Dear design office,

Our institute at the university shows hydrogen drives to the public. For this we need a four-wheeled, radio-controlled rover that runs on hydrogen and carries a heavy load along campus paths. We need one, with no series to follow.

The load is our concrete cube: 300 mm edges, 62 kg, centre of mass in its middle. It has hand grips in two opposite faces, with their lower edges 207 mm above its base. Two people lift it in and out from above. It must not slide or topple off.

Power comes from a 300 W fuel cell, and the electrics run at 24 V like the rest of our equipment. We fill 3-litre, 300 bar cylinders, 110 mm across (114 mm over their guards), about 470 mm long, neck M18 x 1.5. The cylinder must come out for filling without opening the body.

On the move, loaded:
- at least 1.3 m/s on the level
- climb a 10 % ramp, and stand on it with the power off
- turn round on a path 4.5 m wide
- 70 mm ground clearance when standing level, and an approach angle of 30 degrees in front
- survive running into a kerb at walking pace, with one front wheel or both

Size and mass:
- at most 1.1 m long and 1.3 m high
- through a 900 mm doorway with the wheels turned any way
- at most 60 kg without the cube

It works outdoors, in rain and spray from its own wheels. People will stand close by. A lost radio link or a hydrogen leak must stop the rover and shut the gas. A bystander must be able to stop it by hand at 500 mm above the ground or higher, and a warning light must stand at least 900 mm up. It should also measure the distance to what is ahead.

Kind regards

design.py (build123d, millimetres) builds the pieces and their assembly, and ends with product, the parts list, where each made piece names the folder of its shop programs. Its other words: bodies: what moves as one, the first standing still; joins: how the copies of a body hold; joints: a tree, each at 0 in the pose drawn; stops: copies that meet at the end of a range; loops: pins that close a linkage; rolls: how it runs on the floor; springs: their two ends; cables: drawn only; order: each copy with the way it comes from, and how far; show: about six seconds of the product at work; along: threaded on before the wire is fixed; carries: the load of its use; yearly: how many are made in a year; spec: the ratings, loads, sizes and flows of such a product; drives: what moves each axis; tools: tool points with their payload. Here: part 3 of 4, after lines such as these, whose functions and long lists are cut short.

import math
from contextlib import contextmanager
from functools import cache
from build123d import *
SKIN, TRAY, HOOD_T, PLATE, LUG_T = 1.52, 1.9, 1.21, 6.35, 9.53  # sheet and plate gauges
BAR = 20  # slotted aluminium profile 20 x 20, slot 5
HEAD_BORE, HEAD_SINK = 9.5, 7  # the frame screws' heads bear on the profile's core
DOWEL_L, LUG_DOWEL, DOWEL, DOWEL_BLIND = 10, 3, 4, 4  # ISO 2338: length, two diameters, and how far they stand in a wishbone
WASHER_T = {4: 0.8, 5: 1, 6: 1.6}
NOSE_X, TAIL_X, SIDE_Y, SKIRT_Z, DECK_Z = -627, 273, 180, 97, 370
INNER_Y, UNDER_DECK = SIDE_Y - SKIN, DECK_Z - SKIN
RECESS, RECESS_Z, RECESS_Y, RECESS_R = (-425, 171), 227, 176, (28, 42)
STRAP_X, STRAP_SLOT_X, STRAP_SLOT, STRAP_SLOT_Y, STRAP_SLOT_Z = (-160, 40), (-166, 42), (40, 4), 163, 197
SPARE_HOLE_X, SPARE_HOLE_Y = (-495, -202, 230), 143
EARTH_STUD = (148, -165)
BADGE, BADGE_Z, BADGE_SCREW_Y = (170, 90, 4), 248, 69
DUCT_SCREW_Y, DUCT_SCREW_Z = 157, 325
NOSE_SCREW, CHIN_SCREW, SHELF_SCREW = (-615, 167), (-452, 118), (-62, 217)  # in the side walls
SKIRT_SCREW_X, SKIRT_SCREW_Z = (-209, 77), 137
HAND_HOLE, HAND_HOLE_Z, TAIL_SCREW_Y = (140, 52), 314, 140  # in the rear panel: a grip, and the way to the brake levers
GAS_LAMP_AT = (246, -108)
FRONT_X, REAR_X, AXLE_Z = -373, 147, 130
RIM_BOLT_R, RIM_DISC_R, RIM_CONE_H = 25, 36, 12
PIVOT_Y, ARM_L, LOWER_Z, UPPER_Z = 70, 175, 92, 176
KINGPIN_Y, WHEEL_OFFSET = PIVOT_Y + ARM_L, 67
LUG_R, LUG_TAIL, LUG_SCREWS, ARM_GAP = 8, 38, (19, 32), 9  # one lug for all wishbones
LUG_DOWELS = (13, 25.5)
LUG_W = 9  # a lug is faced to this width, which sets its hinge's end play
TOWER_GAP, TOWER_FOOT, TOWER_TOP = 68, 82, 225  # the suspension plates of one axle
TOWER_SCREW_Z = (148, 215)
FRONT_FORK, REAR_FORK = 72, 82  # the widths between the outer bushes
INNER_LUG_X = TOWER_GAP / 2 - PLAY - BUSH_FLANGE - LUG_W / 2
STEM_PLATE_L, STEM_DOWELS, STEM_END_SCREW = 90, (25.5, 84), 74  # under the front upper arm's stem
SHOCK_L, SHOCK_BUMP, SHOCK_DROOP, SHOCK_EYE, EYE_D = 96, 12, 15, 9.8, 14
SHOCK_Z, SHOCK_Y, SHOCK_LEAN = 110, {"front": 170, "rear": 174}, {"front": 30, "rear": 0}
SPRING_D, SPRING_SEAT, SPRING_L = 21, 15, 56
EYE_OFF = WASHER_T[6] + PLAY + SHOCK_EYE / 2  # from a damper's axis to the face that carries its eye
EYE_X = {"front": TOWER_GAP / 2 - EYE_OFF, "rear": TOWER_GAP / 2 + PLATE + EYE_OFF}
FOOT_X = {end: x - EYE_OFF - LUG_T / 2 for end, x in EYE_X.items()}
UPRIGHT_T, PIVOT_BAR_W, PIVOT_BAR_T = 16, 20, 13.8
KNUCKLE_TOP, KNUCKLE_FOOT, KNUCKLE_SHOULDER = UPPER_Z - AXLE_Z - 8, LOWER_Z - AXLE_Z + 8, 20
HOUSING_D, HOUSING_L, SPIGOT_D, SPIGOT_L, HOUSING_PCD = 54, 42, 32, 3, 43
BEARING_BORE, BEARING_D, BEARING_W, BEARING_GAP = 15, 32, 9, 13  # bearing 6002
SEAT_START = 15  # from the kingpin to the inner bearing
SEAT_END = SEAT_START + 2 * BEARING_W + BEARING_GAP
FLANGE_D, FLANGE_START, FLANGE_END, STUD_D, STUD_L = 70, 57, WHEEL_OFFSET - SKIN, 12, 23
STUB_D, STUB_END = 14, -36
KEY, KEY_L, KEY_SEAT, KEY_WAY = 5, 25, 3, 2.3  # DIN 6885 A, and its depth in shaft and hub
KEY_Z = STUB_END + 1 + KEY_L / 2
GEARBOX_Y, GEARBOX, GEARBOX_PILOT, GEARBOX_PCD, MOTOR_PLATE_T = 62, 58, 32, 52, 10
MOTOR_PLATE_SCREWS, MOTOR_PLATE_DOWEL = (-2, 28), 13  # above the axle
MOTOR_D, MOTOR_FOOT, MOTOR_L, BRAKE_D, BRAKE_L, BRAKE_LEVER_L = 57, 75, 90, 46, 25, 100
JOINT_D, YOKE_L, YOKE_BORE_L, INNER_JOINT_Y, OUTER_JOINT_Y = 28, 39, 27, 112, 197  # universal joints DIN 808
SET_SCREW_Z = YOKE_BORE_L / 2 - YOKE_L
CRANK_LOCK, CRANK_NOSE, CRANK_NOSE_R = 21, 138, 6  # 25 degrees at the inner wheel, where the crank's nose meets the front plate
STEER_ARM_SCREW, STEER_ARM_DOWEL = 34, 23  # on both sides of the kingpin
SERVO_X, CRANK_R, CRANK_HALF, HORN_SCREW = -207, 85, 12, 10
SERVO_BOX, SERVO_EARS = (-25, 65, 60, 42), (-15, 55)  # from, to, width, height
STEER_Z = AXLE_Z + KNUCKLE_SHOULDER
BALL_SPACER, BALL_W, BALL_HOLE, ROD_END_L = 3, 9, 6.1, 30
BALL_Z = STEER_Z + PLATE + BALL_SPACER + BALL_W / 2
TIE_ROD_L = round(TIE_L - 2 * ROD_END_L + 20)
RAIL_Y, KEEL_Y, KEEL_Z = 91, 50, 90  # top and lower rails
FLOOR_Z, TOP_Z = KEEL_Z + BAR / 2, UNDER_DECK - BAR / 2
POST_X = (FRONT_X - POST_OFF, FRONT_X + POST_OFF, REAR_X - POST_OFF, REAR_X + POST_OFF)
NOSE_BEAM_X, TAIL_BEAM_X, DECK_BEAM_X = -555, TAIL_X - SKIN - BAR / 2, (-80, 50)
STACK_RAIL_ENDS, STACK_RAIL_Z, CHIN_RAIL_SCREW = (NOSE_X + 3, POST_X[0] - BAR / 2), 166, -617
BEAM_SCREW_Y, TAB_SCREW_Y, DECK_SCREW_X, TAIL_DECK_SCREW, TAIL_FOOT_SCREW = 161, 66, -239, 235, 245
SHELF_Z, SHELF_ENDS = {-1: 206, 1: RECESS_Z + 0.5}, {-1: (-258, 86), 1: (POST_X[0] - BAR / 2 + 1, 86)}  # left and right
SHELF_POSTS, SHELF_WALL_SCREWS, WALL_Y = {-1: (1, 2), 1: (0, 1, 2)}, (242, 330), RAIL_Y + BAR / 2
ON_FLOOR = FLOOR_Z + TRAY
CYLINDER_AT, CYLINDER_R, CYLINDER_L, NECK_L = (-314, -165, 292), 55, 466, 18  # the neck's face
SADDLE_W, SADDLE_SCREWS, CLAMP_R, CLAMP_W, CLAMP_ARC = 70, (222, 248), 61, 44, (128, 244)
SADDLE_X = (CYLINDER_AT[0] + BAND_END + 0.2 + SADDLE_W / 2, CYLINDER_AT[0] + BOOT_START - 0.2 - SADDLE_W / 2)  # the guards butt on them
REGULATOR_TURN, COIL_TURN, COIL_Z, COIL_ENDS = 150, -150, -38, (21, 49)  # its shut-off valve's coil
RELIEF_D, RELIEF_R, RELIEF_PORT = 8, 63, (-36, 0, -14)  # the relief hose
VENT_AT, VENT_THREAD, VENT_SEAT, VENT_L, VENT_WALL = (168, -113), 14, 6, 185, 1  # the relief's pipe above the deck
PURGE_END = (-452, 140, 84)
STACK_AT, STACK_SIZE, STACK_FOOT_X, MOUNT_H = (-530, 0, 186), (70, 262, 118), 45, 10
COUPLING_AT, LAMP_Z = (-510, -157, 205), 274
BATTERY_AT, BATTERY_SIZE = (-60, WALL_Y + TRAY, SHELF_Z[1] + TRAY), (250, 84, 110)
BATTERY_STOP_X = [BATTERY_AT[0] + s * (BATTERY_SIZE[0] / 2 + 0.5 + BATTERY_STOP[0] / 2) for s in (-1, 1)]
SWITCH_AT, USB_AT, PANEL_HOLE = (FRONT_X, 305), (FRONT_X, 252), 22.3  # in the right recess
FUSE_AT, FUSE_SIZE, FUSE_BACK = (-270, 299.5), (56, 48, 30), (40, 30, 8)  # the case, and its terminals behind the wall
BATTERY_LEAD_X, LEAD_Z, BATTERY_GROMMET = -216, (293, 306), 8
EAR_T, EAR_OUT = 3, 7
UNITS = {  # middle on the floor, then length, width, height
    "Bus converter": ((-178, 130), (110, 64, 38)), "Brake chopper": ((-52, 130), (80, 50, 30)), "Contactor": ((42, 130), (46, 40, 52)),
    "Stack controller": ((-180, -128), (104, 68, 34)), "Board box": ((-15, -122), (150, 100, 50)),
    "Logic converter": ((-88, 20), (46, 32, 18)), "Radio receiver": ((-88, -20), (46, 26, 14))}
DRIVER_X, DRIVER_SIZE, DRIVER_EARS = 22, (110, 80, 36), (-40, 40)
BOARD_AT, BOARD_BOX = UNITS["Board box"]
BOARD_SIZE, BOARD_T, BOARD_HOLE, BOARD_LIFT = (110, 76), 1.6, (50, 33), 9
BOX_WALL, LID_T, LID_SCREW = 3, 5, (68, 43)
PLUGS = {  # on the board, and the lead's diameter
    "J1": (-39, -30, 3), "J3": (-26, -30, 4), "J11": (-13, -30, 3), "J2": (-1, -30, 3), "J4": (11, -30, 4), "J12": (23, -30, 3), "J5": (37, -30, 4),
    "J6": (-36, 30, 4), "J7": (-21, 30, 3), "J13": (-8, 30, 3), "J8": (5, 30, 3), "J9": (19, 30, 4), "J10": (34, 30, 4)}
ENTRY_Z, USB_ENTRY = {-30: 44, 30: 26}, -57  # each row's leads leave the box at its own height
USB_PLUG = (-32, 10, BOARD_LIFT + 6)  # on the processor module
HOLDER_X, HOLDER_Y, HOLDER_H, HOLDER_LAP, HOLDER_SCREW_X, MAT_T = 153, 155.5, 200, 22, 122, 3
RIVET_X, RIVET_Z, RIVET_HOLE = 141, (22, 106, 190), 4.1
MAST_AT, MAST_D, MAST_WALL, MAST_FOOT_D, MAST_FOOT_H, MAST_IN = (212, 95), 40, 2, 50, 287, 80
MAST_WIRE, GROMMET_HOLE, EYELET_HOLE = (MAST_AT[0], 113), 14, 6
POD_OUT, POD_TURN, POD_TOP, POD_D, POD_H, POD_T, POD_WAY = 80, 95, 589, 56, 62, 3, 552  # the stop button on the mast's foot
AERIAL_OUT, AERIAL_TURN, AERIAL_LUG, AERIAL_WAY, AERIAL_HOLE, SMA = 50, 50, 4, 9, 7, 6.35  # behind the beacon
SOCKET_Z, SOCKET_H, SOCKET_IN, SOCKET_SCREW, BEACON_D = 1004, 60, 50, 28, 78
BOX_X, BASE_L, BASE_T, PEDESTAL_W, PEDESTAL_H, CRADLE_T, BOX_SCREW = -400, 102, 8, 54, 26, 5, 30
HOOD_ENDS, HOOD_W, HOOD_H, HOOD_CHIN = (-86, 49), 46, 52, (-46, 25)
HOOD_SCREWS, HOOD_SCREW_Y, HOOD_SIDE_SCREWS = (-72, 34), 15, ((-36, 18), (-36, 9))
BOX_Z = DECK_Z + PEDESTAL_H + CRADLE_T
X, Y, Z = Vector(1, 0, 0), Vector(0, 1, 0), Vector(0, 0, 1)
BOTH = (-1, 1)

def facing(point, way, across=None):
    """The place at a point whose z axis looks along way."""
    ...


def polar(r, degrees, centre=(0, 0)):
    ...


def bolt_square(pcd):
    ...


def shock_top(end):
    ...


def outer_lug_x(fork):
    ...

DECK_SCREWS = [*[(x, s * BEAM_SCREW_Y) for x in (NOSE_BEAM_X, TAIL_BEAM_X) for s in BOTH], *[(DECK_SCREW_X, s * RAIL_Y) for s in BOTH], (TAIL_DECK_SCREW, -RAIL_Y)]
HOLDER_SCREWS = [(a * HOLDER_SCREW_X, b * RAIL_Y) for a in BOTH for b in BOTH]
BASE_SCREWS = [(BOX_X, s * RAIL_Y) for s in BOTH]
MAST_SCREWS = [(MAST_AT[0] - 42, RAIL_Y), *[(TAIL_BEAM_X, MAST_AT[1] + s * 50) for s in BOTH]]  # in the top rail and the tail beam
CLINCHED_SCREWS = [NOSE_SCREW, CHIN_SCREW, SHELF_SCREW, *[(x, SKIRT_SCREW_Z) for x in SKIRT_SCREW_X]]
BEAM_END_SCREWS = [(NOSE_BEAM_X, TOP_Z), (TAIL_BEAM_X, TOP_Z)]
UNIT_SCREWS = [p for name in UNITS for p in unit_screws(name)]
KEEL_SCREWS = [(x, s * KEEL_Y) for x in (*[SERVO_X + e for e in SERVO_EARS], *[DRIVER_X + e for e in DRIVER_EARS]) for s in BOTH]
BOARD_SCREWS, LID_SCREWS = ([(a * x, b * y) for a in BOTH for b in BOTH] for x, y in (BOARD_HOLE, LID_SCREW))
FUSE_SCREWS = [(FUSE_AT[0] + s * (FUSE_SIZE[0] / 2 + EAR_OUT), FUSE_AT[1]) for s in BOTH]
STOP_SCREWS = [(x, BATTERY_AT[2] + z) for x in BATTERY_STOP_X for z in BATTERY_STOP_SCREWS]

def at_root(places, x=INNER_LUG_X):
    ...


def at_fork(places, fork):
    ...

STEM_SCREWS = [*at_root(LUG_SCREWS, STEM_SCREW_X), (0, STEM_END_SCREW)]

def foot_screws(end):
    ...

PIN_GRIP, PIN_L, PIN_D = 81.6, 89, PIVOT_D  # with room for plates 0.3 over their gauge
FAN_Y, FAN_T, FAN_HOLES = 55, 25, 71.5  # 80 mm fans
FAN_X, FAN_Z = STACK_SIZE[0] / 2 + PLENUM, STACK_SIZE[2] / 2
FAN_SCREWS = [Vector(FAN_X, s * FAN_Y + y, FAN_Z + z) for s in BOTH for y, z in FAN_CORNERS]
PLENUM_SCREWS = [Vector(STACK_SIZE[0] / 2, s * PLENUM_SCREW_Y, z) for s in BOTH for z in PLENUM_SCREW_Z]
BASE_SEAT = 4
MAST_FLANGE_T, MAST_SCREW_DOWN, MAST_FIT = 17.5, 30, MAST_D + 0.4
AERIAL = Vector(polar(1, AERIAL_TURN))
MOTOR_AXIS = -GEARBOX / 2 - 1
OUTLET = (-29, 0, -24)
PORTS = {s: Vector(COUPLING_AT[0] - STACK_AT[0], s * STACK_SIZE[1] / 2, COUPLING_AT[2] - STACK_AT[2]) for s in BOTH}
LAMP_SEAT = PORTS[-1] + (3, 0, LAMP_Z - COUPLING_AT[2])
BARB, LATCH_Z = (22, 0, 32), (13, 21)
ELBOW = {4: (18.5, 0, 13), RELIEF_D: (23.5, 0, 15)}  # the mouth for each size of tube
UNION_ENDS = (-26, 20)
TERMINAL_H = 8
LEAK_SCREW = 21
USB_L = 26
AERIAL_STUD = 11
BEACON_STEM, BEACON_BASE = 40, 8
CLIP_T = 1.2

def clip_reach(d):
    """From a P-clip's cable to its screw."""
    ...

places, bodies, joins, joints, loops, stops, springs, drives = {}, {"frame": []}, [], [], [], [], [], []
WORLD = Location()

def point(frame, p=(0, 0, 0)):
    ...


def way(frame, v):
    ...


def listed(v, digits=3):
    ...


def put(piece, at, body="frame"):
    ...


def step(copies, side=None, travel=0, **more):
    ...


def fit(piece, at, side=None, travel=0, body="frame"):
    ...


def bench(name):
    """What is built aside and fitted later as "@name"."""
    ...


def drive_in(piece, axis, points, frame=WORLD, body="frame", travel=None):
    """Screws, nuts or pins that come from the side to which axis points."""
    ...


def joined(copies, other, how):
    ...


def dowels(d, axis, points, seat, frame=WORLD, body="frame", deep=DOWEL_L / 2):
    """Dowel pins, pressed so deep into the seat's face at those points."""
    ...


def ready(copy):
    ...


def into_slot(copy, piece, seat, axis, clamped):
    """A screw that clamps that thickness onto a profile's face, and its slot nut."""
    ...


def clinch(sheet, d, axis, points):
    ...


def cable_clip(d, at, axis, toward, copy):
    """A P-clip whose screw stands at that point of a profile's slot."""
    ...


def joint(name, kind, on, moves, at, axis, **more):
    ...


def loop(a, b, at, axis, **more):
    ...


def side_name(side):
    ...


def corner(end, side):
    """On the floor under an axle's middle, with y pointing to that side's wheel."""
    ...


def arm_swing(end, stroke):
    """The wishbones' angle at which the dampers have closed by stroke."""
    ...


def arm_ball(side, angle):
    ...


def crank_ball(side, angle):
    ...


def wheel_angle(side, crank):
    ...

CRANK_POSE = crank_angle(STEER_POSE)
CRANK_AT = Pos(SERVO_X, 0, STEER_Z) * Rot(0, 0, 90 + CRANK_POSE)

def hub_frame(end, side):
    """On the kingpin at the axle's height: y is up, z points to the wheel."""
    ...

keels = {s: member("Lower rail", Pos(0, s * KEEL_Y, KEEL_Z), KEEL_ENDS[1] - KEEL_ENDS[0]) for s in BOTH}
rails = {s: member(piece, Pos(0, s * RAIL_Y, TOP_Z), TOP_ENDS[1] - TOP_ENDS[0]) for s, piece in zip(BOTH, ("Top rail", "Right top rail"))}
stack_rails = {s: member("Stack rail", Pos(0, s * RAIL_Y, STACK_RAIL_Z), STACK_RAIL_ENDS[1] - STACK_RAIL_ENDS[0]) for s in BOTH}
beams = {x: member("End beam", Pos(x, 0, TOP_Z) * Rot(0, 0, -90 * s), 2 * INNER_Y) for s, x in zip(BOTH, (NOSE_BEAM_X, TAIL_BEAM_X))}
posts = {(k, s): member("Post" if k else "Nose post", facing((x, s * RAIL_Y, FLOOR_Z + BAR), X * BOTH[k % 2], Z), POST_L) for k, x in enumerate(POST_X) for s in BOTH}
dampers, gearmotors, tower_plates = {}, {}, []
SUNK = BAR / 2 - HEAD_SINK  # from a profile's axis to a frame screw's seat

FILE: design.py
def damper(end, side, x):
    frame, name = corner(end, side), f"{end} {side_name(side)}"
    tag = f"{name} {'fore' if x * side < 0 else 'aft'} damper"
    top, foot = Vector(x * EYE_X[end], *shock_top(end)), Vector(x * EYE_X[end], SHOCK_Y[end], SHOCK_Z)
    up, title = (top - foot).normalized(), end.capitalize()
    body = put(title + " damper body", frame * facing(top, up, X), tag)
    rod = put(title + " damper rod", frame * facing(foot, up, X), tag + " rod")
    spring = put(title + " damper spring", frame * facing(foot + up * SPRING_SEAT, up, X))
    out = X * (x if end == "rear" else -x)
    drive_in("Washer M6", out, [top - out * EYE_OFF], frame)
    step([body, rod, spring], way(frame, out), 30)
    drive_in("Shoulder screw 8x10", out, [top - out * (EYE_OFF - WASHER_T[6])], frame)
    joint(tag + " eye", "hinge", "frame", tag, point(frame, top), way(frame, X))
    joint(tag, "slide", tag, tag + " rod", point(frame, foot), way(frame, up), range=[-SHOCK_DROOP, SHOCK_BUMP])
    loop(tag + " rod", name + " lower arm", point(frame, foot), way(frame, X))
    springs.append({"copy": spring, "from": [tag, listed(point(frame, foot + up * (SPRING_SEAT + SPRING_L)))], "to": [tag + " rod", listed(point(frame, foot + up * SPRING_SEAT))]})
    dampers[name] = [rod, body]


def motor_face(end, side):
    return corner(end, side) * facing((0, GEARBOX_Y, AXLE_Z), Y, -X)


def motor_plate(end, side):
    """With its two dowels, and at the rear with its gearmotor."""
    name, face = f"{end} {side_name(side)}", motor_face(end, side)
    motor_at = face * facing((0, MOTOR_FOOT, MOTOR_AXIS), Y, X * -side)
    with bench(name + " motor plate") as group:
        plate = fit("Motor plate", face)
        for s in BOTH:
            dowels(DOWEL, X * s, [(s * TOWER_GAP / 2, MOTOR_PLATE_DOWEL, MOTOR_PLATE_T / 2)], plate, face)
        if end == "rear":
            gearmotors[side] = step([put("Gearbox", face), put("Gearbox output", face, name + " output"), put("Drive motor", motor_at),
                                     *[put(piece, motor_at * Pos(0, 0, MOTOR_L)) for piece in ("Motor brake", "Brake lever")]], way(face, -Z), 45)
            drive_in("Cap screw M5x20", Z, [(*p, MOTOR_PLATE_T) for p in bolt_square(GEARBOX_PCD)], face)
    return group


def portal(k):
    """Two posts on a cross member; the first also carries the stack rails."""
    x = POST_X[k]
    with bench(f"portal {k + 1}") as group:
        fit("Cross member", Pos(x, 0, FLOOR_Z + BAR / 2) * Rot(0, 0, 90))
        for s in BOTH:
            step(ready(posts[k, s]), Z, 30)
        drive_in("Cap screw M5x30", -Z, [(x, s * RAIL_Y, FLOOR_Z + HEAD_SINK) for s in BOTH])
        if k == 0:
            for s in BOTH:
                step(ready(stack_rails[s]), -X, 30)
            drive_in("Cap screw M5x30", X, [(x + SUNK, s * RAIL_Y, STACK_RAIL_Z) for s in BOTH])
    return group


def tower(end, portals):
    """An axle's two suspension plates, dowelled into line on the motor plates before a portal is screwed to each."""
    with bench(end + " tower") as group:
        for k, out in zip(portals, BOTH):
            face = POST_X[k] - out * BAR / 2
            with bench(f"plate {k + 1} with dampers") as plate:
                tower_plates.append(fit(end.capitalize() + " plate", facing((face, 0, 0), X * -out, Y * -out)))
                for s in BOTH:
                    damper(end, s, out * s)
            if out < 0:
                step(plate)
                for s in BOTH:
                    step(motor_plate(end, s), X, 30)
            else:
                step(plate, X, 30)
            drive_in("Cap screw M5x16", X * out, [(face, s * (GEARBOX_Y + MOTOR_PLATE_T / 2), AXLE_Z + z) for s in BOTH for z in MOTOR_PLATE_SCREWS])
        for k, out in zip(portals, BOTH):
            step(portal(k), X * out, 40)
            drive_in("Cap screw M5x20", X * out, [(POST_X[k] + out * SUNK, s * RAIL_Y, z) for s in BOTH for z in TOWER_SCREW_Z])
    return group


step(ready(keels[-1]))
for end, portals in (("front", (0, 1)), ("rear", (2, 3))):
    step(tower(end, portals), Z, 60)
    if end == "front":
        step(ready(keels[1]), -Z, 30)
    step([into_slot(keels[s], "Cap screw M5x18", (POST_X[k], s * KEEL_Y, FLOOR_Z + BAR - HEAD_SINK), Z, BAR - HEAD_SINK) for k in portals for s in BOTH], Z, 30)


# ---- the four corners
def fit_lug(root, body, x, y, tail, flange, up=1):
    """With its bush and dowels. tail, flange, up: the ways that its tail, its bush's flange and its seat look."""
    with bench(f"lug {len(places.get('Pivot lug', [])) + 1}") as bushed:
        lug = fit("Pivot lug", root * facing((x - tail * up * LUG_W / 2, y, 0), X * tail * up, Y * tail), body=body)
        joined(drive_in("Pivot bush", X * flange, [(x + flange * LUG_W / 2, y, 0)], root, body, 12), lug, "press")
        dowels(LUG_DOWEL, Z * up, [(x, y + tail * along, 0) for along in LUG_DOWELS], lug, root, body, DOWEL_L - DOWEL_BLIND)
    step(bushed, Z * -up, 20)


def hang_arm(end, side, level):
    """Builds a wishbone with its lugs and bushes, and hangs it on its pin."""
    frame, name = corner(end, side), f"{end} {side_name(side)}"
    body, z = f"{name} {level} arm", LOWER_Z if level == "lower" else UPPER_Z
    root = frame * Pos(0, PIVOT_Y, z)
    stem, fork = (end, level) == ("front", "upper"), FRONT_FORK if end == "front" else REAR_FORK
    with bench(body) as arm:
        fit(f"{end.capitalize()} {level} arm", root, body=body)
        if stem:
            with bench(body + " root") as backing:
                plate = fit("Stem plate", root * Pos(0, 0, -LUG_T), body=body)
                dowels(DOWEL, Z, [(0, y, 0) for y in STEM_DOWELS], plate, root, body, DOWEL_L - DOWEL_BLIND)
                for s in BOTH:
                    fit_lug(root, body, s * INNER_LUG_X, 0, 1, s, up=-1)
                drive_in("Button screw M4x16", -Z, [(*p, -LUG_T) for p in at_root(LUG_SCREWS)], root, body)
            step(backing, -Z, 20)
        for s in BOTH:
            if not stem:
                fit_lug(root, body, s * INNER_LUG_X, 0, 1, s)
            fit_lug(root, body, s * outer_lug_x(fork), ARM_L, -1, -s)
        drive_in("Button screw M4x12", Z, [(*p, PLATE) for p in at_fork(LUG_SCREWS, fork) + (STEM_SCREWS if stem else at_root(LUG_SCREWS))], root, body)
        if level == "lower":
            step([put("Damper foot", root * facing((s * FOOT_X[end] - LUG_T / 2, SHOCK_Y[end] - PIVOT_Y, PLATE), X, Y), body) for s in BOTH], Z, 20)
            drive_in("Button screw M4x12", -Z, [(*p, 0) for p in foot_screws(end)], root, body)
    if (end, level) == ("rear", "upper"):
        step(arm, path=[[0, 0, 17], [0, side * 200, 0]])
    else:
        step(arm, *((-Z, 40) if level == "lower" else (Z, 70)))
    fit("Pivot pin", facing(root.position, X), X if end == "front" else -X, PIN_L + 5)
    back = Y if level == "lower" else -Y
    step([put("E-clip", root * facing((s * (PIN_GRIP / 2 + 0.05), 0, 0), X * s, back.cross(X * s))) for s in BOTH], way(frame, back), 10)
    if level == "lower":
        seats = {s: Vector(s * (FOOT_X[end] + LUG_T / 2), SHOCK_Y[end], SHOCK_Z) for s in BOTH}
        step([put("Washer M6", frame * facing(seats[s], X * s), body) for s in BOTH], way(frame, Y), 20)
        for s in BOTH:
            drive_in("Shoulder screw 8x10", X * s, [seats[s] + X * s * WASHER_T[6]], frame, body)
    swing = [arm_swing(end, -SHOCK_DROOP), arm_swing(end, SHOCK_BUMP)]
    joint(name + (" suspension" if level == "lower" else " upper arm"), "hinge", "frame", body, root.position, way(frame, X), **({"range": swing} if level == "lower" else {}))
    if level == "lower":
        stops.extend({"joint": name + " suspension", "at": angle, "between": dampers[name]} for angle in swing)


def close_fork(end, side, z, body):
    for s in BOTH:
        drive_in("Shoulder screw 8x12", X * s, [(s * (FRONT_FORK if end == "front" else REAR_FORK) / 2, KINGPIN_Y, z)], corner(end, side), body)


def hub_unit(end, side, carrier):
    """Housing, bearings and hub, screwed to the knuckle or upright."""
    at, wheel = hub_frame(end, side), f"{end} {side_name(side)} wheel"
    out = way(at, Z)
    with bench(wheel + " bearing") as unit:
        housing = fit("Bearing housing", at, body=carrier)
        for z in (SEAT_START, SEAT_END - BEARING_W):
            rings = step([put("Bearing outer ring", at * Pos(0, 0, z), carrier), put("Bearing inner ring", at * Pos(0, 0, z), wheel)], out, 45)
            joined(rings[1:], f"Hub-{len(places.get('Hub', [])) + 1}", "press")
            if z == SEAT_START:
                fit("Bearing spacer", at * Pos(0, 0, z + BEARING_W), out, 35, wheel)
        joined([fit("Bore circlip", at * Pos(0, 0, SEAT_END), out, 10, carrier)], housing, "snap")
        with bench(wheel + " hub") as studded:
            hub = fit("Hub", at, body=wheel)
            drive_in("Cap screw M6x20", -Z, [(*p, FLANGE_START) for p in bolt_square(2 * RIM_BOLT_R)], at, wheel)  # the wheel's four studs
        step(studded, out, 95)
        joined([fit("Shaft circlip", at * Pos(0, 0, SEAT_START - 1), -out, 55, wheel)], hub, "snap")
    step(unit, out, 50)
    drive_in("Cap screw M5x25", -Z, [(*p, -UPRIGHT_T / 2) for p in bolt_square(HOUSING_PCD)], at, carrier)
    joint(wheel, "hinge", carrier, wheel, point(at, Z * WHEEL_OFFSET), -out * side)

def rear_corner(side):
    frame, name, at = corner("rear", side), "rear " + side_name(side), hub_frame("rear", side)
    out, face = way(frame, Y), motor_face("rear", side)
    hang_arm("rear", side, "lower")
    inner, outer = frame * facing((0, INNER_JOINT_Y, AXLE_Z), Y, X), frame * facing((0, OUTER_JOINT_Y, AXLE_Z), -Y, X)
    step([put("Shaft yoke", inner * Rot(0, 0, 180), name + " output"), put("Shaft cross", inner, name + " inner cross"), put("Shaft sleeve", inner, name + " shaft sleeve"),
          put("Shaft slider", outer, name + " shaft slider"), put("Shaft cross", outer, name + " outer cross"), put("Shaft yoke", outer, name + " wheel")], out, 30)
    drive_in("Set screw M5x5", Z, [(0, INNER_JOINT_Y + SET_SCREW_Z, AXLE_Z + JOINT_D / 2)], frame, name + " output")
    joint(name + " output", "hinge", "frame", name + " output", face.position, -out * side)
    joint(name + " inner joint tilt", "hinge", name + " output", name + " inner cross", inner.position, X)
    joint(name + " inner joint lean", "hinge", name + " inner cross", name + " shaft sleeve", inner.position, Z)
    joint(name + " shaft plunge", "slide", name + " shaft sleeve", name + " shaft slider", outer.position, out, range=[-6, 6])
    joint(name + " outer joint lean", "hinge", name + " shaft slider", name + " outer cross", outer.position, Z)
    for s in BOTH:
        loop(name + " outer cross", name + " wheel", outer.position + X * 9 * s, X)
    drives.append({"joint": name + " output", "by": gearmotors[side][:2], "rated": 14, "peak": 28, "speed": 660, "brake": True})
    carrier = name + " upright"
    joint(carrier, "hinge", name + " lower arm", carrier, point(frame, (0, KINGPIN_Y, LOWER_Z)), way(frame, X))
    with bench(carrier) as upright:
        fit("Upright", at, body=carrier)
        hub_unit("rear", side, carrier)
        fit("Key", at * facing((0, STUB_D / 2 - KEY_SEAT, KEY_Z), Y, Z), Z, 10, name + " wheel")
    step(upright, out, 40)
    drive_in("Set screw M5x5", Z, [(0, OUTER_JOINT_Y - SET_SCREW_Z, AXLE_Z + JOINT_D / 2)], frame, name + " wheel")
    close_fork("rear", side, LOWER_Z, carrier)
    hang_arm("rear", side, "upper")
    close_fork("rear", side, UPPER_Z, carrier)
    loop(carrier, name + " upper arm", point(frame, (0, KINGPIN_Y, UPPER_Z)), way(frame, X))


def front_corner(side):
    frame, name, at = corner("front", side), "front " + side_name(side), hub_frame("front", side)
    knuckle, low, high = name + " knuckle", name + " lower bar", name + " upper bar"
    hang_arm("front", side, "lower")
    hang_arm("front", side, "upper")
    joint(low, "hinge", name + " lower arm", low, point(frame, (0, KINGPIN_Y, LOWER_Z)), way(frame, X))
    joint(name + " kingpin", "hinge", low, knuckle, at.position, Z)
    joint(high, "hinge", knuckle, high, point(frame, (0, KINGPIN_Y, UPPER_Z)), Z)
    for s in BOTH:
        loop(high, name + " upper arm", point(frame, (s * FRONT_FORK / 2, KINGPIN_Y, UPPER_Z)), way(frame, X))
    with bench(knuckle) as unit:
        dowels(DOWEL, Y, [(s * STEER_ARM_DOWEL, KNUCKLE_SHOULDER, 0) for s in BOTH], fit("Knuckle", at, body=knuckle), at, knuckle)
        fit("Steering arm", at * facing((0, KNUCKLE_SHOULDER + (side > 0) * PLATE, 0), Y * -side, X * -side), Z, 30, knuckle)
        drive_in("Button screw M5x16", Y, [(s * STEER_ARM_SCREW, KNUCKLE_SHOULDER + PLATE, 0) for s in BOTH], at, knuckle)
        hub_unit("front", side, knuckle)
        for bar, z, s, seat in ((low, LOWER_Z, -1, KNUCKLE_FOOT), (high, UPPER_Z, 1, KNUCKLE_TOP)):
            with bench(bar) as bushed:
                held = fit("Pivot bar", frame * Pos(0, KINGPIN_Y, z), body=bar)
                for face in BOTH:  # the wheel's load bears on the flange at the lower kingpin's head
                    joined(drive_in("Kingpin bush", Z * face, [(0, KINGPIN_Y, z + face * PIVOT_BAR_T / 2)], frame, bar, 12), held, "press")
            step(bushed, Z * s, 20)
            drive_in("Shoulder screw 8x16", Y * s, [(0, seat, 0)], at, knuckle)
    step(unit, way(frame, Y), 140)
    close_fork("front", side, LOWER_Z, low)
    close_fork("front", side, UPPER_Z, high)


def tie_rod(side):
    name = "front " + side_name(side)
    body, ends = name + " tie rod", {"steering crank": Vector(*crank_ball(side, CRANK_POSE), BALL_Z), name + " knuckle": Vector(*arm_ball(side, wheel_angle(side, CRANK_POSE)), BALL_Z)}
    inner, outer = ends.values()
    out = (outer - inner).normalized()
    with bench(body) as rod:
        fit("Tie rod", facing((inner + outer) / 2 + out * TIE_ROD_L / 2, out), body=body)
        for (holder, ball), away in zip(ends.items(), (-out, out)):
            fit("Jam nut", facing(ball - away * (ROD_END_L + 3), away), away, 20, body)
            step([put("Rod end", facing(ball, away, Z.cross(away)), body), put("Rod end ball", facing(ball, away, Z.cross(away)), holder)], away, 20)
    step([put("Ball spacer", Pos(ball.X, ball.Y, STEER_Z + PLATE), holder) for holder, ball in ends.items()], Z, 6)
    step(rod, path=[[0, 0, 6], [0, side * 220, 0]])
    for holder, ball in ends.items():
        drive_in("Low head screw M6x30", Z, [ball + Z * BALL_W / 2], body=holder, travel=33)
        drive_in("Lock nut M6", -Z, [(ball.X, ball.Y, STEER_Z)], body=holder, travel=14)
    joint(body, "ball", "steering crank", body, inner, out)
    loop(body, name + " knuckle", outer, Z, type="ball")


for s in BOTH:
    rear_corner(s)
    front_corner(s)

# ---- floor and electrics
BOARD = Pos(*BOARD_AT, ON_FLOOR)
with bench("floor") as floor_group:
    floor_tray = fit("Floor", WORLD)
    for s in BOTH:
        clinch(floor_tray, 5, Y * -s, [(x, s * (INNER_Y - TRAY), SKIRT_SCREW_Z) for x in SKIRT_SCREW_X])
    clinch(floor_tray, 4, -Z, [(*p, FLOOR_Z) for p in UNIT_SCREWS])
    step([put(name, Pos(*at, ON_FLOOR)) for name, (at, _) in UNITS.items()], Z, 130)
    drive_in("Button screw M4x8", Z, [(*p, ON_FLOOR + EAR_T) for p in UNIT_SCREWS])
    fit("Control board", BOARD * Pos(0, 0, BOARD_LIFT), Z, 60)
    drive_in("Button screw M3x6", Z, [(*p, BOARD_LIFT + BOARD_T) for p in BOARD_SCREWS], BOARD)
    fit("Box lid", BOARD * Pos(0, 0, BOARD_BOX[2]), Z, 60)
    drive_in("Button screw M4x12", Z, [(*p, BOARD_BOX[2] + LID_T) for p in LID_SCREWS], BOARD)
step(floor_group, Z, 280)
fit("Motor driver", Pos(DRIVER_X, 0, ON_FLOOR), Z, 260)
servo = step([put("Servo case", Pos(SERVO_X, 0, ON_FLOOR)), put("Servo horn", CRANK_AT, "steering crank")], Z, 260)
step([into_slot(keels[1 if y > 0 else -1], "Button screw M4x10", (x, y, ON_FLOOR + EAR_T), Z, EAR_T + TRAY) for x, y in KEEL_SCREWS], Z, 20)
lock = [round(s * CRANK_LOCK - CRANK_POSE, 2) for s in BOTH]
joint("steering", "hinge", "frame", "steering crank", CRANK_AT.position, Z, range=lock)
drives.append({"joint": "steering", "by": servo, "rated": 12, "peak": 18, "speed": 60, "brake": False})
crank = step(put("Steering crank", CRANK_AT, "steering crank"), path=[[0, 0, 14], [30, 0, 0], [0, 0, 200]])[0]
stops.extend({"joint": "steering", "at": angle, "between": [crank, tower_plates[1]]} for angle in lock)
drive_in("Button screw M4x12", Z, [(*p, PLATE) for p in bolt_square(2 * HORN_SCREW)], CRANK_AT, "steering crank")
for s in BOTH:
    tie_rod(s)

# ---- fuel cell
STACK, PURGE = Pos(STACK_AT), facing((COUPLING_AT[0], -COUPLING_AT[1], COUPLING_AT[2]), Y, -Z)
stack_feet = [(STACK_AT[0] + a * STACK_FOOT_X, b) for a in BOTH for b in BOTH]
step([into_slot(stack_rails[s], "Stack mount M4", (x, s * RAIL_Y, STACK_AT[2] - MOUNT_H), Z, 0) for x, s in stack_feet], Z, 12)
with bench("stack") as stack_group:
    fit("Fuel cell stack", STACK)
    fit("Status lamp", STACK * facing(LAMP_SEAT, -Y), -Y, 15)
    for s, port in PORTS.items():  # supply on the left, purge on the right
        fit("Gas valve", STACK * facing(port, Y * s, X * -s), Y * s, 15)
    fit("Purge elbow", PURGE, Y, 15)
step(stack_group, Z, 200)
drive_in("Button screw M4x8", Z, [(x, s * RAIL_Y, STACK_AT[2] + EAR_T) for x, s in stack_feet])
with bench("fan hood") as hood_group:
    fit("Fan hood", STACK)
    step([put("Stack fan", STACK * facing((FAN_X, s * FAN_Y, FAN_Z), X, Y)) for s in BOTH], X, 20)
    drive_in("Tapping screw 4.2x38", X, [p + X * FAN_T for p in FAN_SCREWS], STACK)
step(hood_group, Z, 200)
drive_in("Button screw M4x10", X, [p + X * EAR_T for p in PLENUM_SCREWS], STACK)

# ---- top of the frame
def with_leak_sensor(copy, at, along):
    """A profile with a sensor under it: one over the stack, one beside the regulator."""
    at = Vector(*at, TOP_Z - BAR / 2)
    with bench(copy + " with sensor") as group:
        step(ready(copy))
        fit("Leak sensor", facing(at, -Z, Z.cross(along)), -Z, 20)
        step([into_slot(copy, "Button screw M4x8", at + along * s * LEAK_SCREW - Z * EAR_T, -Z, EAR_T) for s in BOTH], -Z, 20)
    return group


step(with_leak_sensor(rails[-1], (FRONT_X, -RAIL_Y), X), Z, 30)
step(ready(rails[1]), Z, 30)
drive_in("Cap screw M5x30", Z, [(x, s * RAIL_Y, TOP_Z + SUNK) for x in POST_X for s in BOTH])
step([put("Deck beam", Pos(x, 0, TOP_Z) * Rot(0, 0, 90)) for x in DECK_BEAM_X], Z, 30)
for s in BOTH:
    drive_in("Cap screw M5x30", Y * s, [(x, s * (RAIL_Y + SUNK), TOP_Z) for x in DECK_BEAM_X])
step(with_leak_sensor(beams[NOSE_BEAM_X], (NOSE_BEAM_X, 0), Y), Z, 60)
step(ready(beams[TAIL_BEAM_X]), Z, 30)
for out, x in zip(BOTH, beams):
    drive_in("Cap screw M5x30", X * out, [(x + out * SUNK, s * RAIL_Y, TOP_Z) for s in BOTH])

# ---- cable clips
LANE = RAIL_Y - BAR / 2  # the frame's inner faces
SWITCH_LANE_Z, LAMP_LANE_Z, SENSOR_LANE_Z, RAIL_CLIP_X = (LEAD_Z[0], 319), 250, 332, (-160, -300, -470)
MAST_LANE_Z = {"beacon": 337, "stop": 312, "aerial": 287}
LOOM_D, LOOM_Z, USB_LANE_Z = 11, 268, 238  # the stack's six leads and the USB lead pass the steering on the left post
for d, k, side, z, up in ((4, 1, -1, USB_LANE_Z, -1), (LOOM_D, 1, -1, LOOM_Z, -1),
                          (5, 1, 1, SWITCH_LANE_Z[0], -1), (5, 1, 1, SWITCH_LANE_Z[1], 1), (3, 1, -1, CYLINDER_AT[2], -1), (3, 1, -1, SENSOR_LANE_Z, -1),
                          (3, 2, -1, LAMP_LANE_Z, 1), (3, 3, -1, LAMP_LANE_Z, 1), *[(d, 2, 1, z, -1) for d, z in zip((4, 4, 3), MAST_LANE_Z.values())]):
    cable_clip(d, (POST_X[k], side * LANE, z + up * clip_reach(d)), Y * -side, Z * up, posts[k, side])
for s in BOTH:
    for x in RAIL_CLIP_X:
        cable_clip(3, (x, s * LANE, TOP_Z), Y * -s, Z, rails[s])
EARTH_SCREW = Vector(EARTH_STUD[0], -WALL_Y - WASHER_T[4], TOP_Z)
fit("Washer M4", facing(EARTH_SCREW, Y), -Y, 12)
step(into_slot(rails[-1], "Button screw M4x6", EARTH_SCREW, -Y, WASHER_T[4]), -Y, 14)

# ---- shelves and panels
def fit_shelf(piece, side):
    shelf = fit(piece, WORLD)
    clinch(shelf, 5, Y * -side, [(SHELF_SCREW[0], side * (INNER_Y - TRAY), SHELF_SCREW[1])])
    return shelf


def screw_shelf(side):
    step([into_slot(posts[k, side], "Button screw M4x6", (POST_X[k], side * (WALL_Y + TRAY), z), Y * side, TRAY) for k in SHELF_POSTS[side] for z in SHELF_WALL_SCREWS], Y * side, 20)


def on_tray(at, out=0):
    """On the battery tray's wall, looking out of the recess."""
    return facing((at[0], WALL_Y + TRAY + out, at[1]), Y, X)


with bench("battery tray") as tray_group:
    battery_tray = fit_shelf("Battery tray", 1)
    clinch(battery_tray, 4, -Y, [(x, WALL_Y, z) for x, z in FUSE_SCREWS])
    step([put("Battery stop", Pos(x, *BATTERY_AT[1:])) for x in BATTERY_STOP_X], Y, 80)
    drive_in("Tapping screw 4.2x13", -Y, [(x, WALL_Y, z) for x, z in STOP_SCREWS])
    joined(step([put("Battery grommet", on_tray((BATTERY_LEAD_X, z))) for z in LEAD_Z], Y, 6), battery_tray, "snap")
    fit("Fuse holder", on_tray(FUSE_AT), Y, 30)
    drive_in("Button screw M4x8", Y, [on_tray(p, EAR_T).position for p in FUSE_SCREWS])
    fit("Main switch", on_tray(SWITCH_AT), Y, 20)
    fit("Main switch contacts", on_tray(SWITCH_AT), -Y, 20)
    fit("USB socket", on_tray(USB_AT), Y, 30)
    drive_in("USB socket nut", -Y, [on_tray(USB_AT, -TRAY).position], travel=30)
step(tray_group, Y, 130)
screw_shelf(1)
with bench("nose floor") as chin_group:
    chin = fit("Nose floor", WORLD)
    joined([fit("Purge grommet", Pos(*PURGE_END[:2], SKIRT_Z + TRAY), Z, 6)], chin, "snap")
    for s in BOTH:
        clinch(chin, 5, Y * -s, [(CHIN_SCREW[0], s * (INNER_Y - TRAY), CHIN_SCREW[1])])
step(chin_group, -Z, 80)
step([into_slot(stack_rails[s], "Button screw M4x6", (CHIN_RAIL_SCREW, s * RAIL_Y, STACK_RAIL_Z - BAR / 2 - TRAY), -Z, TRAY) for s in BOTH], -Z, 20)
with bench("rear panel") as tail_group:
    clinch(fit("Rear panel", WORLD), 5, -Z, [(*GAS_LAMP_AT, FLOOR_Z)])
    fit("Gas lamp", Pos(*GAS_LAMP_AT, FLOOR_Z + SKIN), Z, 15)
step(tail_group, X, 70)
step([into_slot(beams[TAIL_BEAM_X], "Button screw M4x6", (TAIL_X, s * TAIL_SCREW_Y, TOP_Z), X, SKIN) for s in BOTH], X, 20)
step([into_slot(keels[s], "Button screw M4x6", (TAIL_FOOT_SCREW, s * KEEL_Y, FLOOR_Z + SKIN), Z, SKIN) for s in BOTH], Z, 20)
with bench("front panel") as nose_group:
    nose = fit("Front panel", WORLD)
    for s in BOTH:
        clinch(nose, 5, Y * -s, [(NOSE_SCREW[0], s * (INNER_Y - SKIN), NOSE_SCREW[1])])
    fit("Grille badge", facing((NOSE_X, 0, BADGE_Z), -X, -Y), -X, 20)
    drive_in("Tapping screw 2.2x6.5", X, [(NOSE_X + SKIN, s * BADGE_SCREW_Y, BADGE_Z) for s in BOTH])
    fit("Air duct", WORLD, X, 120)
    drive_in("Tapping screw 4.2x13", -X, [(NOSE_X, s * DUCT_SCREW_Y, DUCT_SCREW_Z) for s in BOTH])
step(nose_group, -X, 110)
step([into_slot(beams[NOSE_BEAM_X], "Button screw M4x6", (NOSE_BEAM_X, s * TAB_SCREW_Y, DECK_Z), Z, SKIN) for s in BOTH], Z, 20)
EYELET, VENT = (SPARE_HOLE_X[0], SPARE_HOLE_Y), Pos(*VENT_AT, DECK_Z)
with bench("cover") as cover_group:
    cover = fit("Cover", WORLD)
    joined([fit(piece, Pos(*at, DECK_Z), Z, 6) for piece, at in (("Mast grommet", MAST_WIRE), ("Deck grommet", EYELET))], cover, "snap")
    drive_in("Button screw M4x10", Z, [(*EARTH_STUD, DECK_Z)])
    drive_in("Lock nut M4", -Z, [(*EARTH_STUD, UNDER_DECK)])
    union = fit("Vent union", VENT, Z, 30)
    drive_in("Vent union nut", -Z, [(*VENT_AT, UNDER_DECK)], travel=30)
    pipe = fit("Vent pipe", VENT * Pos(0, 0, VENT_SEAT), Z, 20)
    joins += [[pipe, union, "crimp"], [fit("Vent cap", VENT * Pos(0, 0, VENT_SEAT + VENT_L), Z, 12), pipe, "crimp"]]
step(cover_group, Z, 290)
step([into_slot(beams.get(x) or rails[y // RAIL_Y], "Button screw M4x6", (x, y, DECK_Z), Z, SKIN) for x, y in DECK_SCREWS], Z, 20)
with bench("gas bulkhead") as hatch_group:
    fit_shelf("Gas bulkhead", -1)
    step([put("Saddle", facing((x - SADDLE_W / 2, *CYLINDER_AT[1:]), X, Y)) for x in SADDLE_X], Z, 120)
    drive_in("Tapping screw 4.2x13", Y, [(x, -WALL_Y, z) for x in SADDLE_X for z in SADDLE_SCREWS])
step(hatch_group, path=[[0, 0, RECESS_Z + 1 - SHELF_Z[-1]], [0, -100, 0]])
screw_shelf(-1)
for s in BOTH:
    drive_in("Button screw M5x8", Y * s, [(x, s * SIDE_Y, z) for x, z in CLINCHED_SCREWS])
    drive_in("Button screw M5x16", Y * s, [(x, s * SIDE_Y, z) for x, z in BEAM_END_SCREWS])

# ---- mast, holder and deck box
DECK, MAST = Pos(0, 0, DECK_Z), Pos(*MAST_AT, 0)
POD = MAST * Rot(0, 0, POD_TURN) * Pos(POD_OUT, 0, POD_TOP)
with bench("mast foot") as foot_group:
    fit("Mast foot", MAST * DECK)
    fit("Stop button", POD, Z, 20)
    fit("Stop button contacts", POD, -Z, 65)
step(foot_group, Z, 30)
drive_in("Washer M5", Z, [(*p, DECK_Z + MAST_FLANGE_T) for p in MAST_SCREWS])
mast_grip = MAST_FLANGE_T + WASHER_T[5]
step([into_slot(beams.get(x) or rails[1], "Cap screw M5x25", (x, y, DECK_Z + mast_grip), Z, mast_grip + SKIN) for x, y in MAST_SCREWS], Z, 30)
with bench("holder") as holder_group:
    fit("Holder tray", DECK)
    for s in BOTH:
        fit("Holder wall", DECK * Rot(0, 0, 90 - 90 * s), X * s, 30)
    for s in BOTH:
        drive_in("Rivet", Y * s, [(a * RIVET_X, s * (HOLDER_Y + SKIN), z) for a in BOTH for z in RIVET_Z], DECK)
step(holder_group, Z, 30)
step([into_slot(rails[y // RAIL_Y], "Button screw M4x8", (x, y, DECK_Z + SKIN), Z, 2 * SKIN) for x, y in HOLDER_SCREWS], Z, 20)
mat = fit("Holder mat", DECK * Pos(0, 0, SKIN), Z, 210)
with bench("mast") as mast_group:
    fit("Mast tube", MAST * Pos(0, 0, DECK_Z + MAST_FOOT_H - MAST_IN))
    fit("Beacon socket", MAST * Pos(0, 0, SOCKET_Z), Z, 60)
    lamp = MAST * Pos(0, 0, SOCKET_Z + SOCKET_H)
    step([put(piece, lamp) for piece in ("Beacon base", "Beacon lens", "Beacon dome")], Z, 70)
    drive_in("Button screw M4x12", Y, [(0, MAST_FOOT_D / 2 - 1.5, SOCKET_Z + SOCKET_SCREW)], MAST)
    aerial = lamp * Pos(AERIAL * AERIAL_OUT)
    fit("Aerial", aerial, Z, 15)
    drive_in("Aerial nut", -Z, [(0, 0, -AERIAL_LUG)], aerial, travel=12)
step(mast_group, Z, MAST_IN + 10)
drive_in("Tapping screw 4.2x13", X, [(MAST_FOOT_D / 2 - 1, 0, DECK_Z + MAST_FOOT_H - MAST_SCREW_DOWN)], MAST)
BOX = Pos(BOX_X, 0, BOX_Z)
with bench("deck box") as box_group:
    fit("Deck base", Pos(BOX_X, 0, DECK_Z))
    fit("Box cradle", Pos(BOX_X, 0, DECK_Z + PEDESTAL_H), Z, 30)
    fit("Deck sensor", BOX, Z, 20)
    drive_in("Cap screw M4x20", -Z, [(s * BOX_SCREW, 0, -CRADLE_T - 9) for s in BOTH], BOX, travel=45)
    fit("Box hood", BOX, Z, 60)
    drive_in("Button screw M2.5x5", Z, [(x, s * HOOD_SCREW_Y, HOOD_H) for x in HOOD_SCREWS for s in BOTH], BOX)
    for s in BOTH:
        drive_in("Button screw M2.5x5", Y * s, [(x, s * HOOD_W / 2, z) for x, z in HOOD_SIDE_SCREWS], BOX)
step(box_group, Z, 30)
step([into_slot(rails[y // RAIL_Y], "Button screw M4x10", (x, y, DECK_Z + BASE_SEAT), Z, BASE_SEAT + SKIN) for x, y in BASE_SCREWS], Z, 20)

# ---- wheels
rolling = []
for end, valve in (("front", 90), ("rear", 0)):
    for s in BOTH:
        name = f"{end} {side_name(s)} wheel"
        at = hub_frame(end, s) * Pos(0, 0, WHEEL_OFFSET) * Rot(0, 0, valve if end == "front" else 180)
        out = way(at, Z)
        with bench(name + " as bought") as wheel_group:
            tyre = step([put(piece, at, name) for piece in ("Tyre", "Inner tube", "Rim half")])[0]
            fit("Rim half", at * Rot(180, 0, 0), -out, 60, name)
        step(wheel_group, out, 80)
        drive_in("Lock nut M6", Z, [(*p, SKIN) for p in bolt_square(2 * RIM_BOLT_R)], at, name)
        drive_in("Wheel washer", Z, [(0, 0, SKIN)], at, name, 45)
        drive_in("Lock nut M12", Z, [(0, 0, SKIN + 2.5)], at, name, 45)
        rolling.append([name, tyre])

# ---- gas and load
GAS = facing(CYLINDER_AT, X, Y)
REGULATOR, COUPLING = GAS * Rot(0, 0, REGULATOR_TURN), facing(COUPLING_AT, -Y, X) * Rot(0, 0, 25)
RELIEF, SHUT_OFF = REGULATOR * facing(RELIEF_PORT, -X, Z), REGULATOR * facing((0, 0, COIL_Z), polar(1, COIL_TURN))
with bench("cylinder") as cylinder_group:
    gas = step([put(piece, GAS) for piece in ("Gas cylinder", "Cylinder neck", "Shoulder cap", "Shoulder band", "Foot boot")])
    joined(gas[1:], gas[0], "glue")  # its maker winds the neck in and stretches the guards on
    step([put("Regulator", REGULATOR), put("Regulator coil", SHUT_OFF)], -X, 30)
    fit("Relief elbow", RELIEF, way(RELIEF, Z), 15)
step(cylinder_group, path=[[0, -12, 5], [0, -90, 0]])  # over the saddles' lips
shells = step([put("Clamp shell", facing((x, *CYLINDER_AT[1:]), X, Y) * Rot(0, 0, CLAMP_ARC[0])) for x in STRAP_X], -Y, 60)
battery = fit("Battery", Pos(BATTERY_AT), Y, 100)
for x, shell, piece in zip(STRAP_X, shells, ("Front strap", "Rear strap")):
    strap = step(put(piece, Pos(x, 0, 0)), in_place="threaded")[0]
    joins += [[strap, cover, "tie"], [strap, shell, "tie"]]
    strap = step(put("Battery strap", Pos(x, 0, 0)), in_place="threaded")[0]
    joins += [[strap, cover, "tie"], [strap, battery, "tie"]]
coupling = step([put(piece, COUPLING) for piece in ("Hose coupling", "Coupling latch")], -Y, 30)[0]
joined([fit("Ear clamp", COUPLING * facing(Vector(BARB) - X * 8, X, Y), way(COUPLING, X), 10)], coupling, "crimp")
cube = fit("Concrete cube", DECK * Pos(0, 0, SKIN + MAT_T), Z, HOLDER_H + 10)
joins.append([cube, mat, "rests"])

cables = []


# ---- Supply rails:
#   36 V, 8.3 A: stack to stack controller to bus converter (twin cable, 2 x 1 mm2), which floats the battery at 27.6 V (3.45 V a cell), 9 A, through the 15 A fuse
#   24 V bus: battery, 40 A fuse, main switch, contactor, motor driver (single cores, 6 mm2). The main switch parts battery and converter from all loads
#   24 V behind the contactor: motor driver to each motor (20 A peak, phases and Hall sensors) and to the servo (2 A, fused in the driver). The brake chopper
#     on the driver's link burns what braking returns above 28.6 V. Each brake (0.5 A) is fed from the driver through the contactor's auxiliary contact
#   12 V, 3 A: from behind the main switch through the 3 A fuse and the logic converter to the control board's J1. It feeds the beacon (J4) and the stack
#     controller (J3), whose fans so run on after a trip
#   12 V behind the stop button's first contact (J5): the contactor's coil (J2) and the gas enable, which feeds the cylinder's valve (J11), the blue lamp (J12)
#     and, through the stack controller, the stack's two valves. Its second contact breaks the motor driver's enable. Coil and gas each stay on only while
#     the processor pulses their watchdog. The button, a leak, a broken sensor lead, a strayed crank, a lost link or a hung program so cuts the drives, closes the brakes and shuts the cylinder
#   5 V, 1 A from the control board: receiver (J6), leak sensors (J7, J13), servo signal and the crank's angle in return (J8), deck sensor (J10); J9 takes the signals to the motor driver
def lay(d, colour, *corners, stuff="rubber", bend=3.3):
    """A cable in straights, with bends of so many diameters."""
    corners = [Vector(c) for c in corners]
    ways = [(b - a).normalized() for a, b in zip(corners, corners[1:])]
    through = [(corners[0], ways[0])]
    for at, a, b in zip(corners[1:], ways, ways[1:]):
        back = bend * d * math.tan(math.radians(a.get_angle(b)) / 2)
        through += [(at - a * back, a), (at + b * back, b)]
    through.append((corners[-1], ways[-1]))
    cables.append({"d": d, "finish": f"{colour} {stuff}", "through": [["frame", listed(p, 1), listed(v)] for p, v in through]})


def terminal(name, end, across=0):
    (x, y), (length, _, height) = UNITS.get(name, ((DRIVER_X, 0), DRIVER_SIZE))
    return x + end * (length / 2 - 8), y + across, ON_FLOOR + height + TERMINAL_H


def lane(d):
    """How far from the middle a cable runs in its clips."""
    return LANE - CLIP_T - d / 2


def over(p, z):
    return *tuple(p)[:2], z


def bridge(d, colour, a, b, z, *by):
    """Up from one terminal, across at that height and down to another."""
    lay(d, colour, a, over(a, z), *[over(p, z) for p in by], over(b, z), b)


def down(to, z):
    return over(to, z), to


def fuse(column, row, y=WALL_Y + TRAY - FUSE_BACK[2]):
    """A terminal on the fuse holder's back, or a point straight before it."""
    return FUSE_AT[0] + 12 * column, y, LEAD_Z[row]


RISER_Y = {-30: -56, 30: -47}  # between the board's box and the motor driver


def from_board(name, z):
    """A lead's way from its plug, out through the box's wall and up to that height."""
    x, row, _ = PLUGS[name]
    plug = point(BOARD, (x, row, BOARD_LIFT + BOARD_T))
    return [plug, over(plug, ON_FLOOR + ENTRY_Z[row]), (plug.X, RISER_Y[row], ON_FLOOR + ENTRY_Z[row]), (plug.X, RISER_Y[row], z)]


def signal(name, z, *corners):
    lay(PLUGS[name][2], "grey", *from_board(name, z), *corners)


# power
BATTERY_PLUG, SWITCH_SIDE = BATTERY_AT[0] - BATTERY_SIZE[0] / 2 - 12, SWITCH_AT[0] + 15
for colour, z, onward in (("red", LEAD_Z[1], [fuse(1, 1, 60), fuse(1, 1)]), ("black", LEAD_Z[0], [(BATTERY_LEAD_X, 60, 180), *down(terminal("Motor driver", -1, 27), 180)])):
    lay(5, colour, (BATTERY_PLUG, 145, z), (BATTERY_LEAD_X, 145, z), (BATTERY_LEAD_X, 60, z), *onward)
lay(5, "red", fuse(-1, 0), fuse(-1, 0, lane(5)), (SWITCH_SIDE, lane(5), SWITCH_LANE_Z[0]))
lay(5, "red", (SWITCH_SIDE, lane(5), SWITCH_LANE_Z[1]), (-180, lane(5), SWITCH_LANE_Z[1]), (-180, lane(5), 207), *down(terminal("Contactor", -1, -8), 207))
bridge(5, "red", terminal("Contactor", 1, -13), terminal("Motor driver", -1, 12), 186, (30, 40))
bridge(5, "black", terminal("Brake chopper", 1), terminal("Motor driver", -1, 34), 170)
lay(4, "red", *down(terminal("Bus converter", -1, -20), 180)[::-1], (-238, 68, 180), (FUSE_AT[0], 68, 255), fuse(0, 0, 68), fuse(0, 0))
bridge(4, "black", terminal("Bus converter", -1, 10), terminal("Motor driver", -1, 19), 168, (-120, 30))
lay(3, "red", (SWITCH_SIDE, 64, LEAD_Z[1]), fuse(-1, 1, 64), fuse(-1, 1))
lay(3, "red", fuse(1, 0), fuse(1, 0, 82), over(fuse(1, 0, 82), 250), (-225, 82, 222), (-195, 45, 222), *down(terminal("Logic converter", 1, 10), 222))
bridge(3, "black", terminal("Motor driver", -1, 5), terminal("Logic converter", 1, -9), 158)
SERVO_SOCKET = Vector(SERVO_X + SERVO_BOX[1] - 13, 0, ON_FLOOR + SERVO_BOX[3] + 8)
bridge(4, "black", terminal("Motor driver", -1, -3), SERVO_SOCKET + Y * 6, 178)
bridge(6, "black", terminal("Stack controller", 1, 22), terminal("Bus converter", 1, -12), 198)
bridge(3, "black", terminal("Motor driver", 1), terminal("Contactor", 1, -5), 176, (45, 20), (72, 90))
for s, across, z in ((-1, 1, 194), (1, 7, 202)):
    motor_y, motor_top = s * (GEARBOX_Y + MOTOR_AXIS), AXLE_Z + MOTOR_FOOT + MOTOR_L
    at = terminal("Motor driver", 1, motor_y)
    lay(7, "black", at, over(at, motor_top - 10), (REAR_X - MOTOR_D / 2 - 10, motor_y, motor_top - 10))
    riser = (79, motor_y + 14)
    lay(3, "black", *down(terminal("Contactor", 1, across), z)[::-1], (riser[0], 115, z), over(riser, z), over(riser, motor_top + 10), (105, motor_y, motor_top + 10), (REAR_X - BRAKE_D / 2, motor_y, motor_top + 10))

# stack: power, thermistor, fans and valves
STACK_TOP, FAN_BACK, COIL = STACK_AT[2] + STACK_SIZE[2] + 8, STACK_AT[0] + FAN_X + FAN_T, COUPLING_AT[0] + 11
DROP_Y, TERMINAL_RUN_Z = -88, 160  # inside the gas bulkhead, and over the stack controller's terminals

for d, start, turn, (meet, leave), drop, across in (  # its place round the loom's clip, and from where to where it runs in the loom
        (6, [(STACK_AT[0], 55, STACK_TOP), (STACK_AT[0], 55, 336), (-480, 10, 336)], 180, (-390, -300), (-245, DROP_Y, 215), 26),
        (3, [(STACK_AT[0], 68, STACK_TOP), (STACK_AT[0], 68, 326), (-460, 68, 326)], 90, (-385, -295), (-230, DROP_Y, 205), 14),
        (3, [(FAN_BACK, -22, 271), (-425, -22, 271)], 45, (-365, -290), (-235, DROP_Y, 215), 4),
        (3, [(FAN_BACK, 22, 271), (-425, 22, 271)], 0, (-350, -295), (-215, DROP_Y, 195), -6),
        (3, [(COIL, -144, 240), (-439, -144, 240), (-439, -62, 240)], -90, (-350, -305), (-250, DROP_Y, 210), -16),
        (3, [(COIL, 144, 240), (-439, 144, 240), (-439, 62, 240)], -45, (-380, -300), (-225, DROP_Y, 195), -26)):
    place = polar((LOOM_D - d) / 2, turn, (-lane(LOOM_D), LOOM_Z))
    lay(d, "black", *start, (meet, *place), (leave, *place), drop, *down(terminal("Stack controller", -1, across), TERMINAL_RUN_Z))

# control board
signal("J1", 168, *down(terminal("Logic converter", -1), 168))
signal("J2", 216, (-16, -20, 216), *down(terminal("Contactor", 1, 13), 216))
signal("J3", 176, *down(terminal("Stack controller", 1, -10), 176))
signal("J6", 155, *down(terminal("Radio receiver", 1), 155))
signal("J8", 188, (-32, -33, 188), (-115, -33, 188), *down(SERVO_SOCKET - Y * 8, 188))
signal("J9", 166, *down(terminal("Motor driver", -1, -25), 166))
z, plug = CYLINDER_AT[2], point(SHUT_OFF, Z * COIL_ENDS[1])
signal("J11", z, (-70, -lane(3), z), (plug.X, -lane(3), z), plug)
x, z = GAS_LAMP_AT[0], LAMP_LANE_Z
signal("J12", z, (40, -lane(3), z), (x, -lane(3), z), (x, -lane(3), 107), (x, GAS_LAMP_AT[1] + 8, 107))
z = SENSOR_LANE_Z
signal("J13", z, (-45, -lane(3), z), (-340, -lane(3), z), (-356, -66, 341), (FRONT_X, -66, 341), (FRONT_X, -LANE, 341))
z = TOP_Z - clip_reach(3)
signal("J7", 342, (-95, -lane(3), 342), (-130, -lane(3), z), (-490, -lane(3), z), (-520, 0, 341), (NOSE_BEAM_X + 10, 0, 341))
lead = [*from_board("J10", 326), (-95, lane(3), 326), (-130, lane(3), z), (-478, lane(3), z), (EYELET[0], 90, 335), (*EYELET, 335),
        (*EYELET, DECK_Z + 9), (-487, 100, 400), (-480, 50, 411), (-476, 14, 415), (BOX_X + HOOD_CHIN[0] + 2, 14, 415)]
for d, colour, aside in ((2, "red", -0.3), (1.2, "black", 0.7)):  # the deck sensor's three-core lead and its return
    lay(d, colour, *[Vector(p) + (aside, aside, -aside) for p in lead])
plug, usb, z = point(BOARD, USB_PLUG), point(BOARD, (USB_ENTRY, 28, ENTRY_Z[30])), USB_LANE_Z
lay(4, "black", plug, plug - X * 14, usb, (usb.X, RISER_Y[30], usb.Z), (usb.X, RISER_Y[30], z), (-265, -54, z), (-295, -lane(4), z), (USB_AT[0], -lane(4), z),
    (USB_AT[0], 40, USB_AT[1]), on_tray(USB_AT, -USB_L).position)


def up_mast(name, d, turn, inside):
    """From its clip on the post, through the deck's grommet beside the other two, into the mast's foot."""
    z, wire = MAST_LANE_Z[name], polar(2.6, turn, MAST_WIRE)
    return [(70, lane(d), z), (120, lane(d), z), (165, wire[1], z), (*wire, z), (*wire, DECK_Z + 10), (*inside, DECK_Z + 50)]


signal("J4", MAST_LANE_Z["beacon"], *up_mast("beacon", 4, 180, MAST_AT), (*MAST_AT, SOCKET_Z + SOCKET_H - BEACON_STEM))
inside = polar(9, POD_TURN, MAST_AT)
signal("J5", MAST_LANE_Z["stop"], *up_mast("stop", 4, 60, inside), (*inside, POD_WAY), point(POD, (-15, 0, POD_WAY - POD_TOP)))
inside, z = polar(9, AERIAL_TURN, MAST_AT), SOCKET_Z + AERIAL_WAY
lay(3, "black", *down(terminal("Radio receiver", -1), MAST_LANE_Z["aerial"])[::-1], *up_mast("aerial", 3, -60, inside), (*inside, z), over(aerial.position, z), point(aerial, Z * -AERIAL_STUD))
lay(2, "green", (EARTH_STUD[0], EARTH_STUD[1] + 3.5, UNDER_DECK - 2), EARTH_SCREW + Z * 4)  # bonds the cover to the frame


def hose(d, colour, *through):
    """A hose in a free curve; through: its points, each with its direction."""
    cables.append({"d": d, "finish": colour + " plastic", "through": [["frame", listed(p, 1), listed(Vector(v).normalized())] for p, v in through]})


# the blue relief hose: from its push-in elbow through the saddles, round the cylinder's foot and up to the vent pipe
behind = point(REGULATOR, (-RELIEF_R, 0, 0))
hose(RELIEF_D, "#1030f0", (point(RELIEF, ELBOW[RELIEF_D]), X), *[((x, behind.Y, behind.Z), X) for x in (-250, 110)], ((160, -122, 243), (1, -0.7, -0.4)),
     ((184, -160, 262), (0.1, -0.4, 1)), ((176, -143, 306), (-0.25, 0.9, 0.7)), (point(VENT, Z * UNION_ENDS[0]), Z))
purge = point(PURGE, ELBOW[4])  # the purge hose vents under the nose
lay(4, "white", purge, over(purge, 155), over(PURGE_END, 135), PURGE_END, stuff="plastic", bend=5)
# the 6 mm hydrogen hose, from the regulator to the coupling
supply = [point(REGULATOR, OUTLET), *map(Vector, [(-385, -134, 278), (-428, -126, 296), (-434, -132, 335), (-417, -163, 352), (-416, -187, 328), (-426, -190, 279), (-456, -190, 235)]), point(COUPLING, BARB)]
hose(6, "#ff5a10", *zip(supply, [-X, *[b - a for a, b in zip(supply, supply[2:])], way(COUPLING, -X)]))


STAINLESS, ALU, ALU_SHEET, ALU_PROFILE = "stainless steel 304", "aluminium 6061-T6", "aluminium 5052-H32", "aluminium 6063-T6"
TYRE = "pneumatic wheel 3.00-4, 260 x 85, 150 kg, with inner tube and welded two-part steel rim, centre hole 16, 4 holes on 50"
FRONT_DAMPER = "coil-over shock absorber, 96 between eyes of 8, stroke 27, spring 9.3 N/mm, wire 2.6, 8 coils, free length 74"
REAR_DAMPER = "coil-over shock absorber, 96 between eyes of 8, stroke 27, spring 14 N/mm, wire 3, 10 coils, free length 75"
HALF_SHAFT = "telescopic shaft with two universal joints DIN 808, 14 x 28, keyed bores, 40 N m"
GEARMOTOR = "brushless motor 24 V 200 W with Hall sensors, 0.5 N m spring brake with hand release, and right-angle gear head 27:1, 110 rpm, 14 N m, IP65"
SERVO = "geared servo 24 V 30 W with 18 N m slipping clutch, position sensor on the output shaft past it, angle reported over the signal lead, IP65, 12 N m, 60 deg/s"
ROD_END = "female rod end M6, right-hand, bore 6, 6.8 kN"
CYLINDER = "composite hydrogen cylinder 3 L, 300 bar, burst 900 bar, neck M18 x 1.5, with rubber guards"
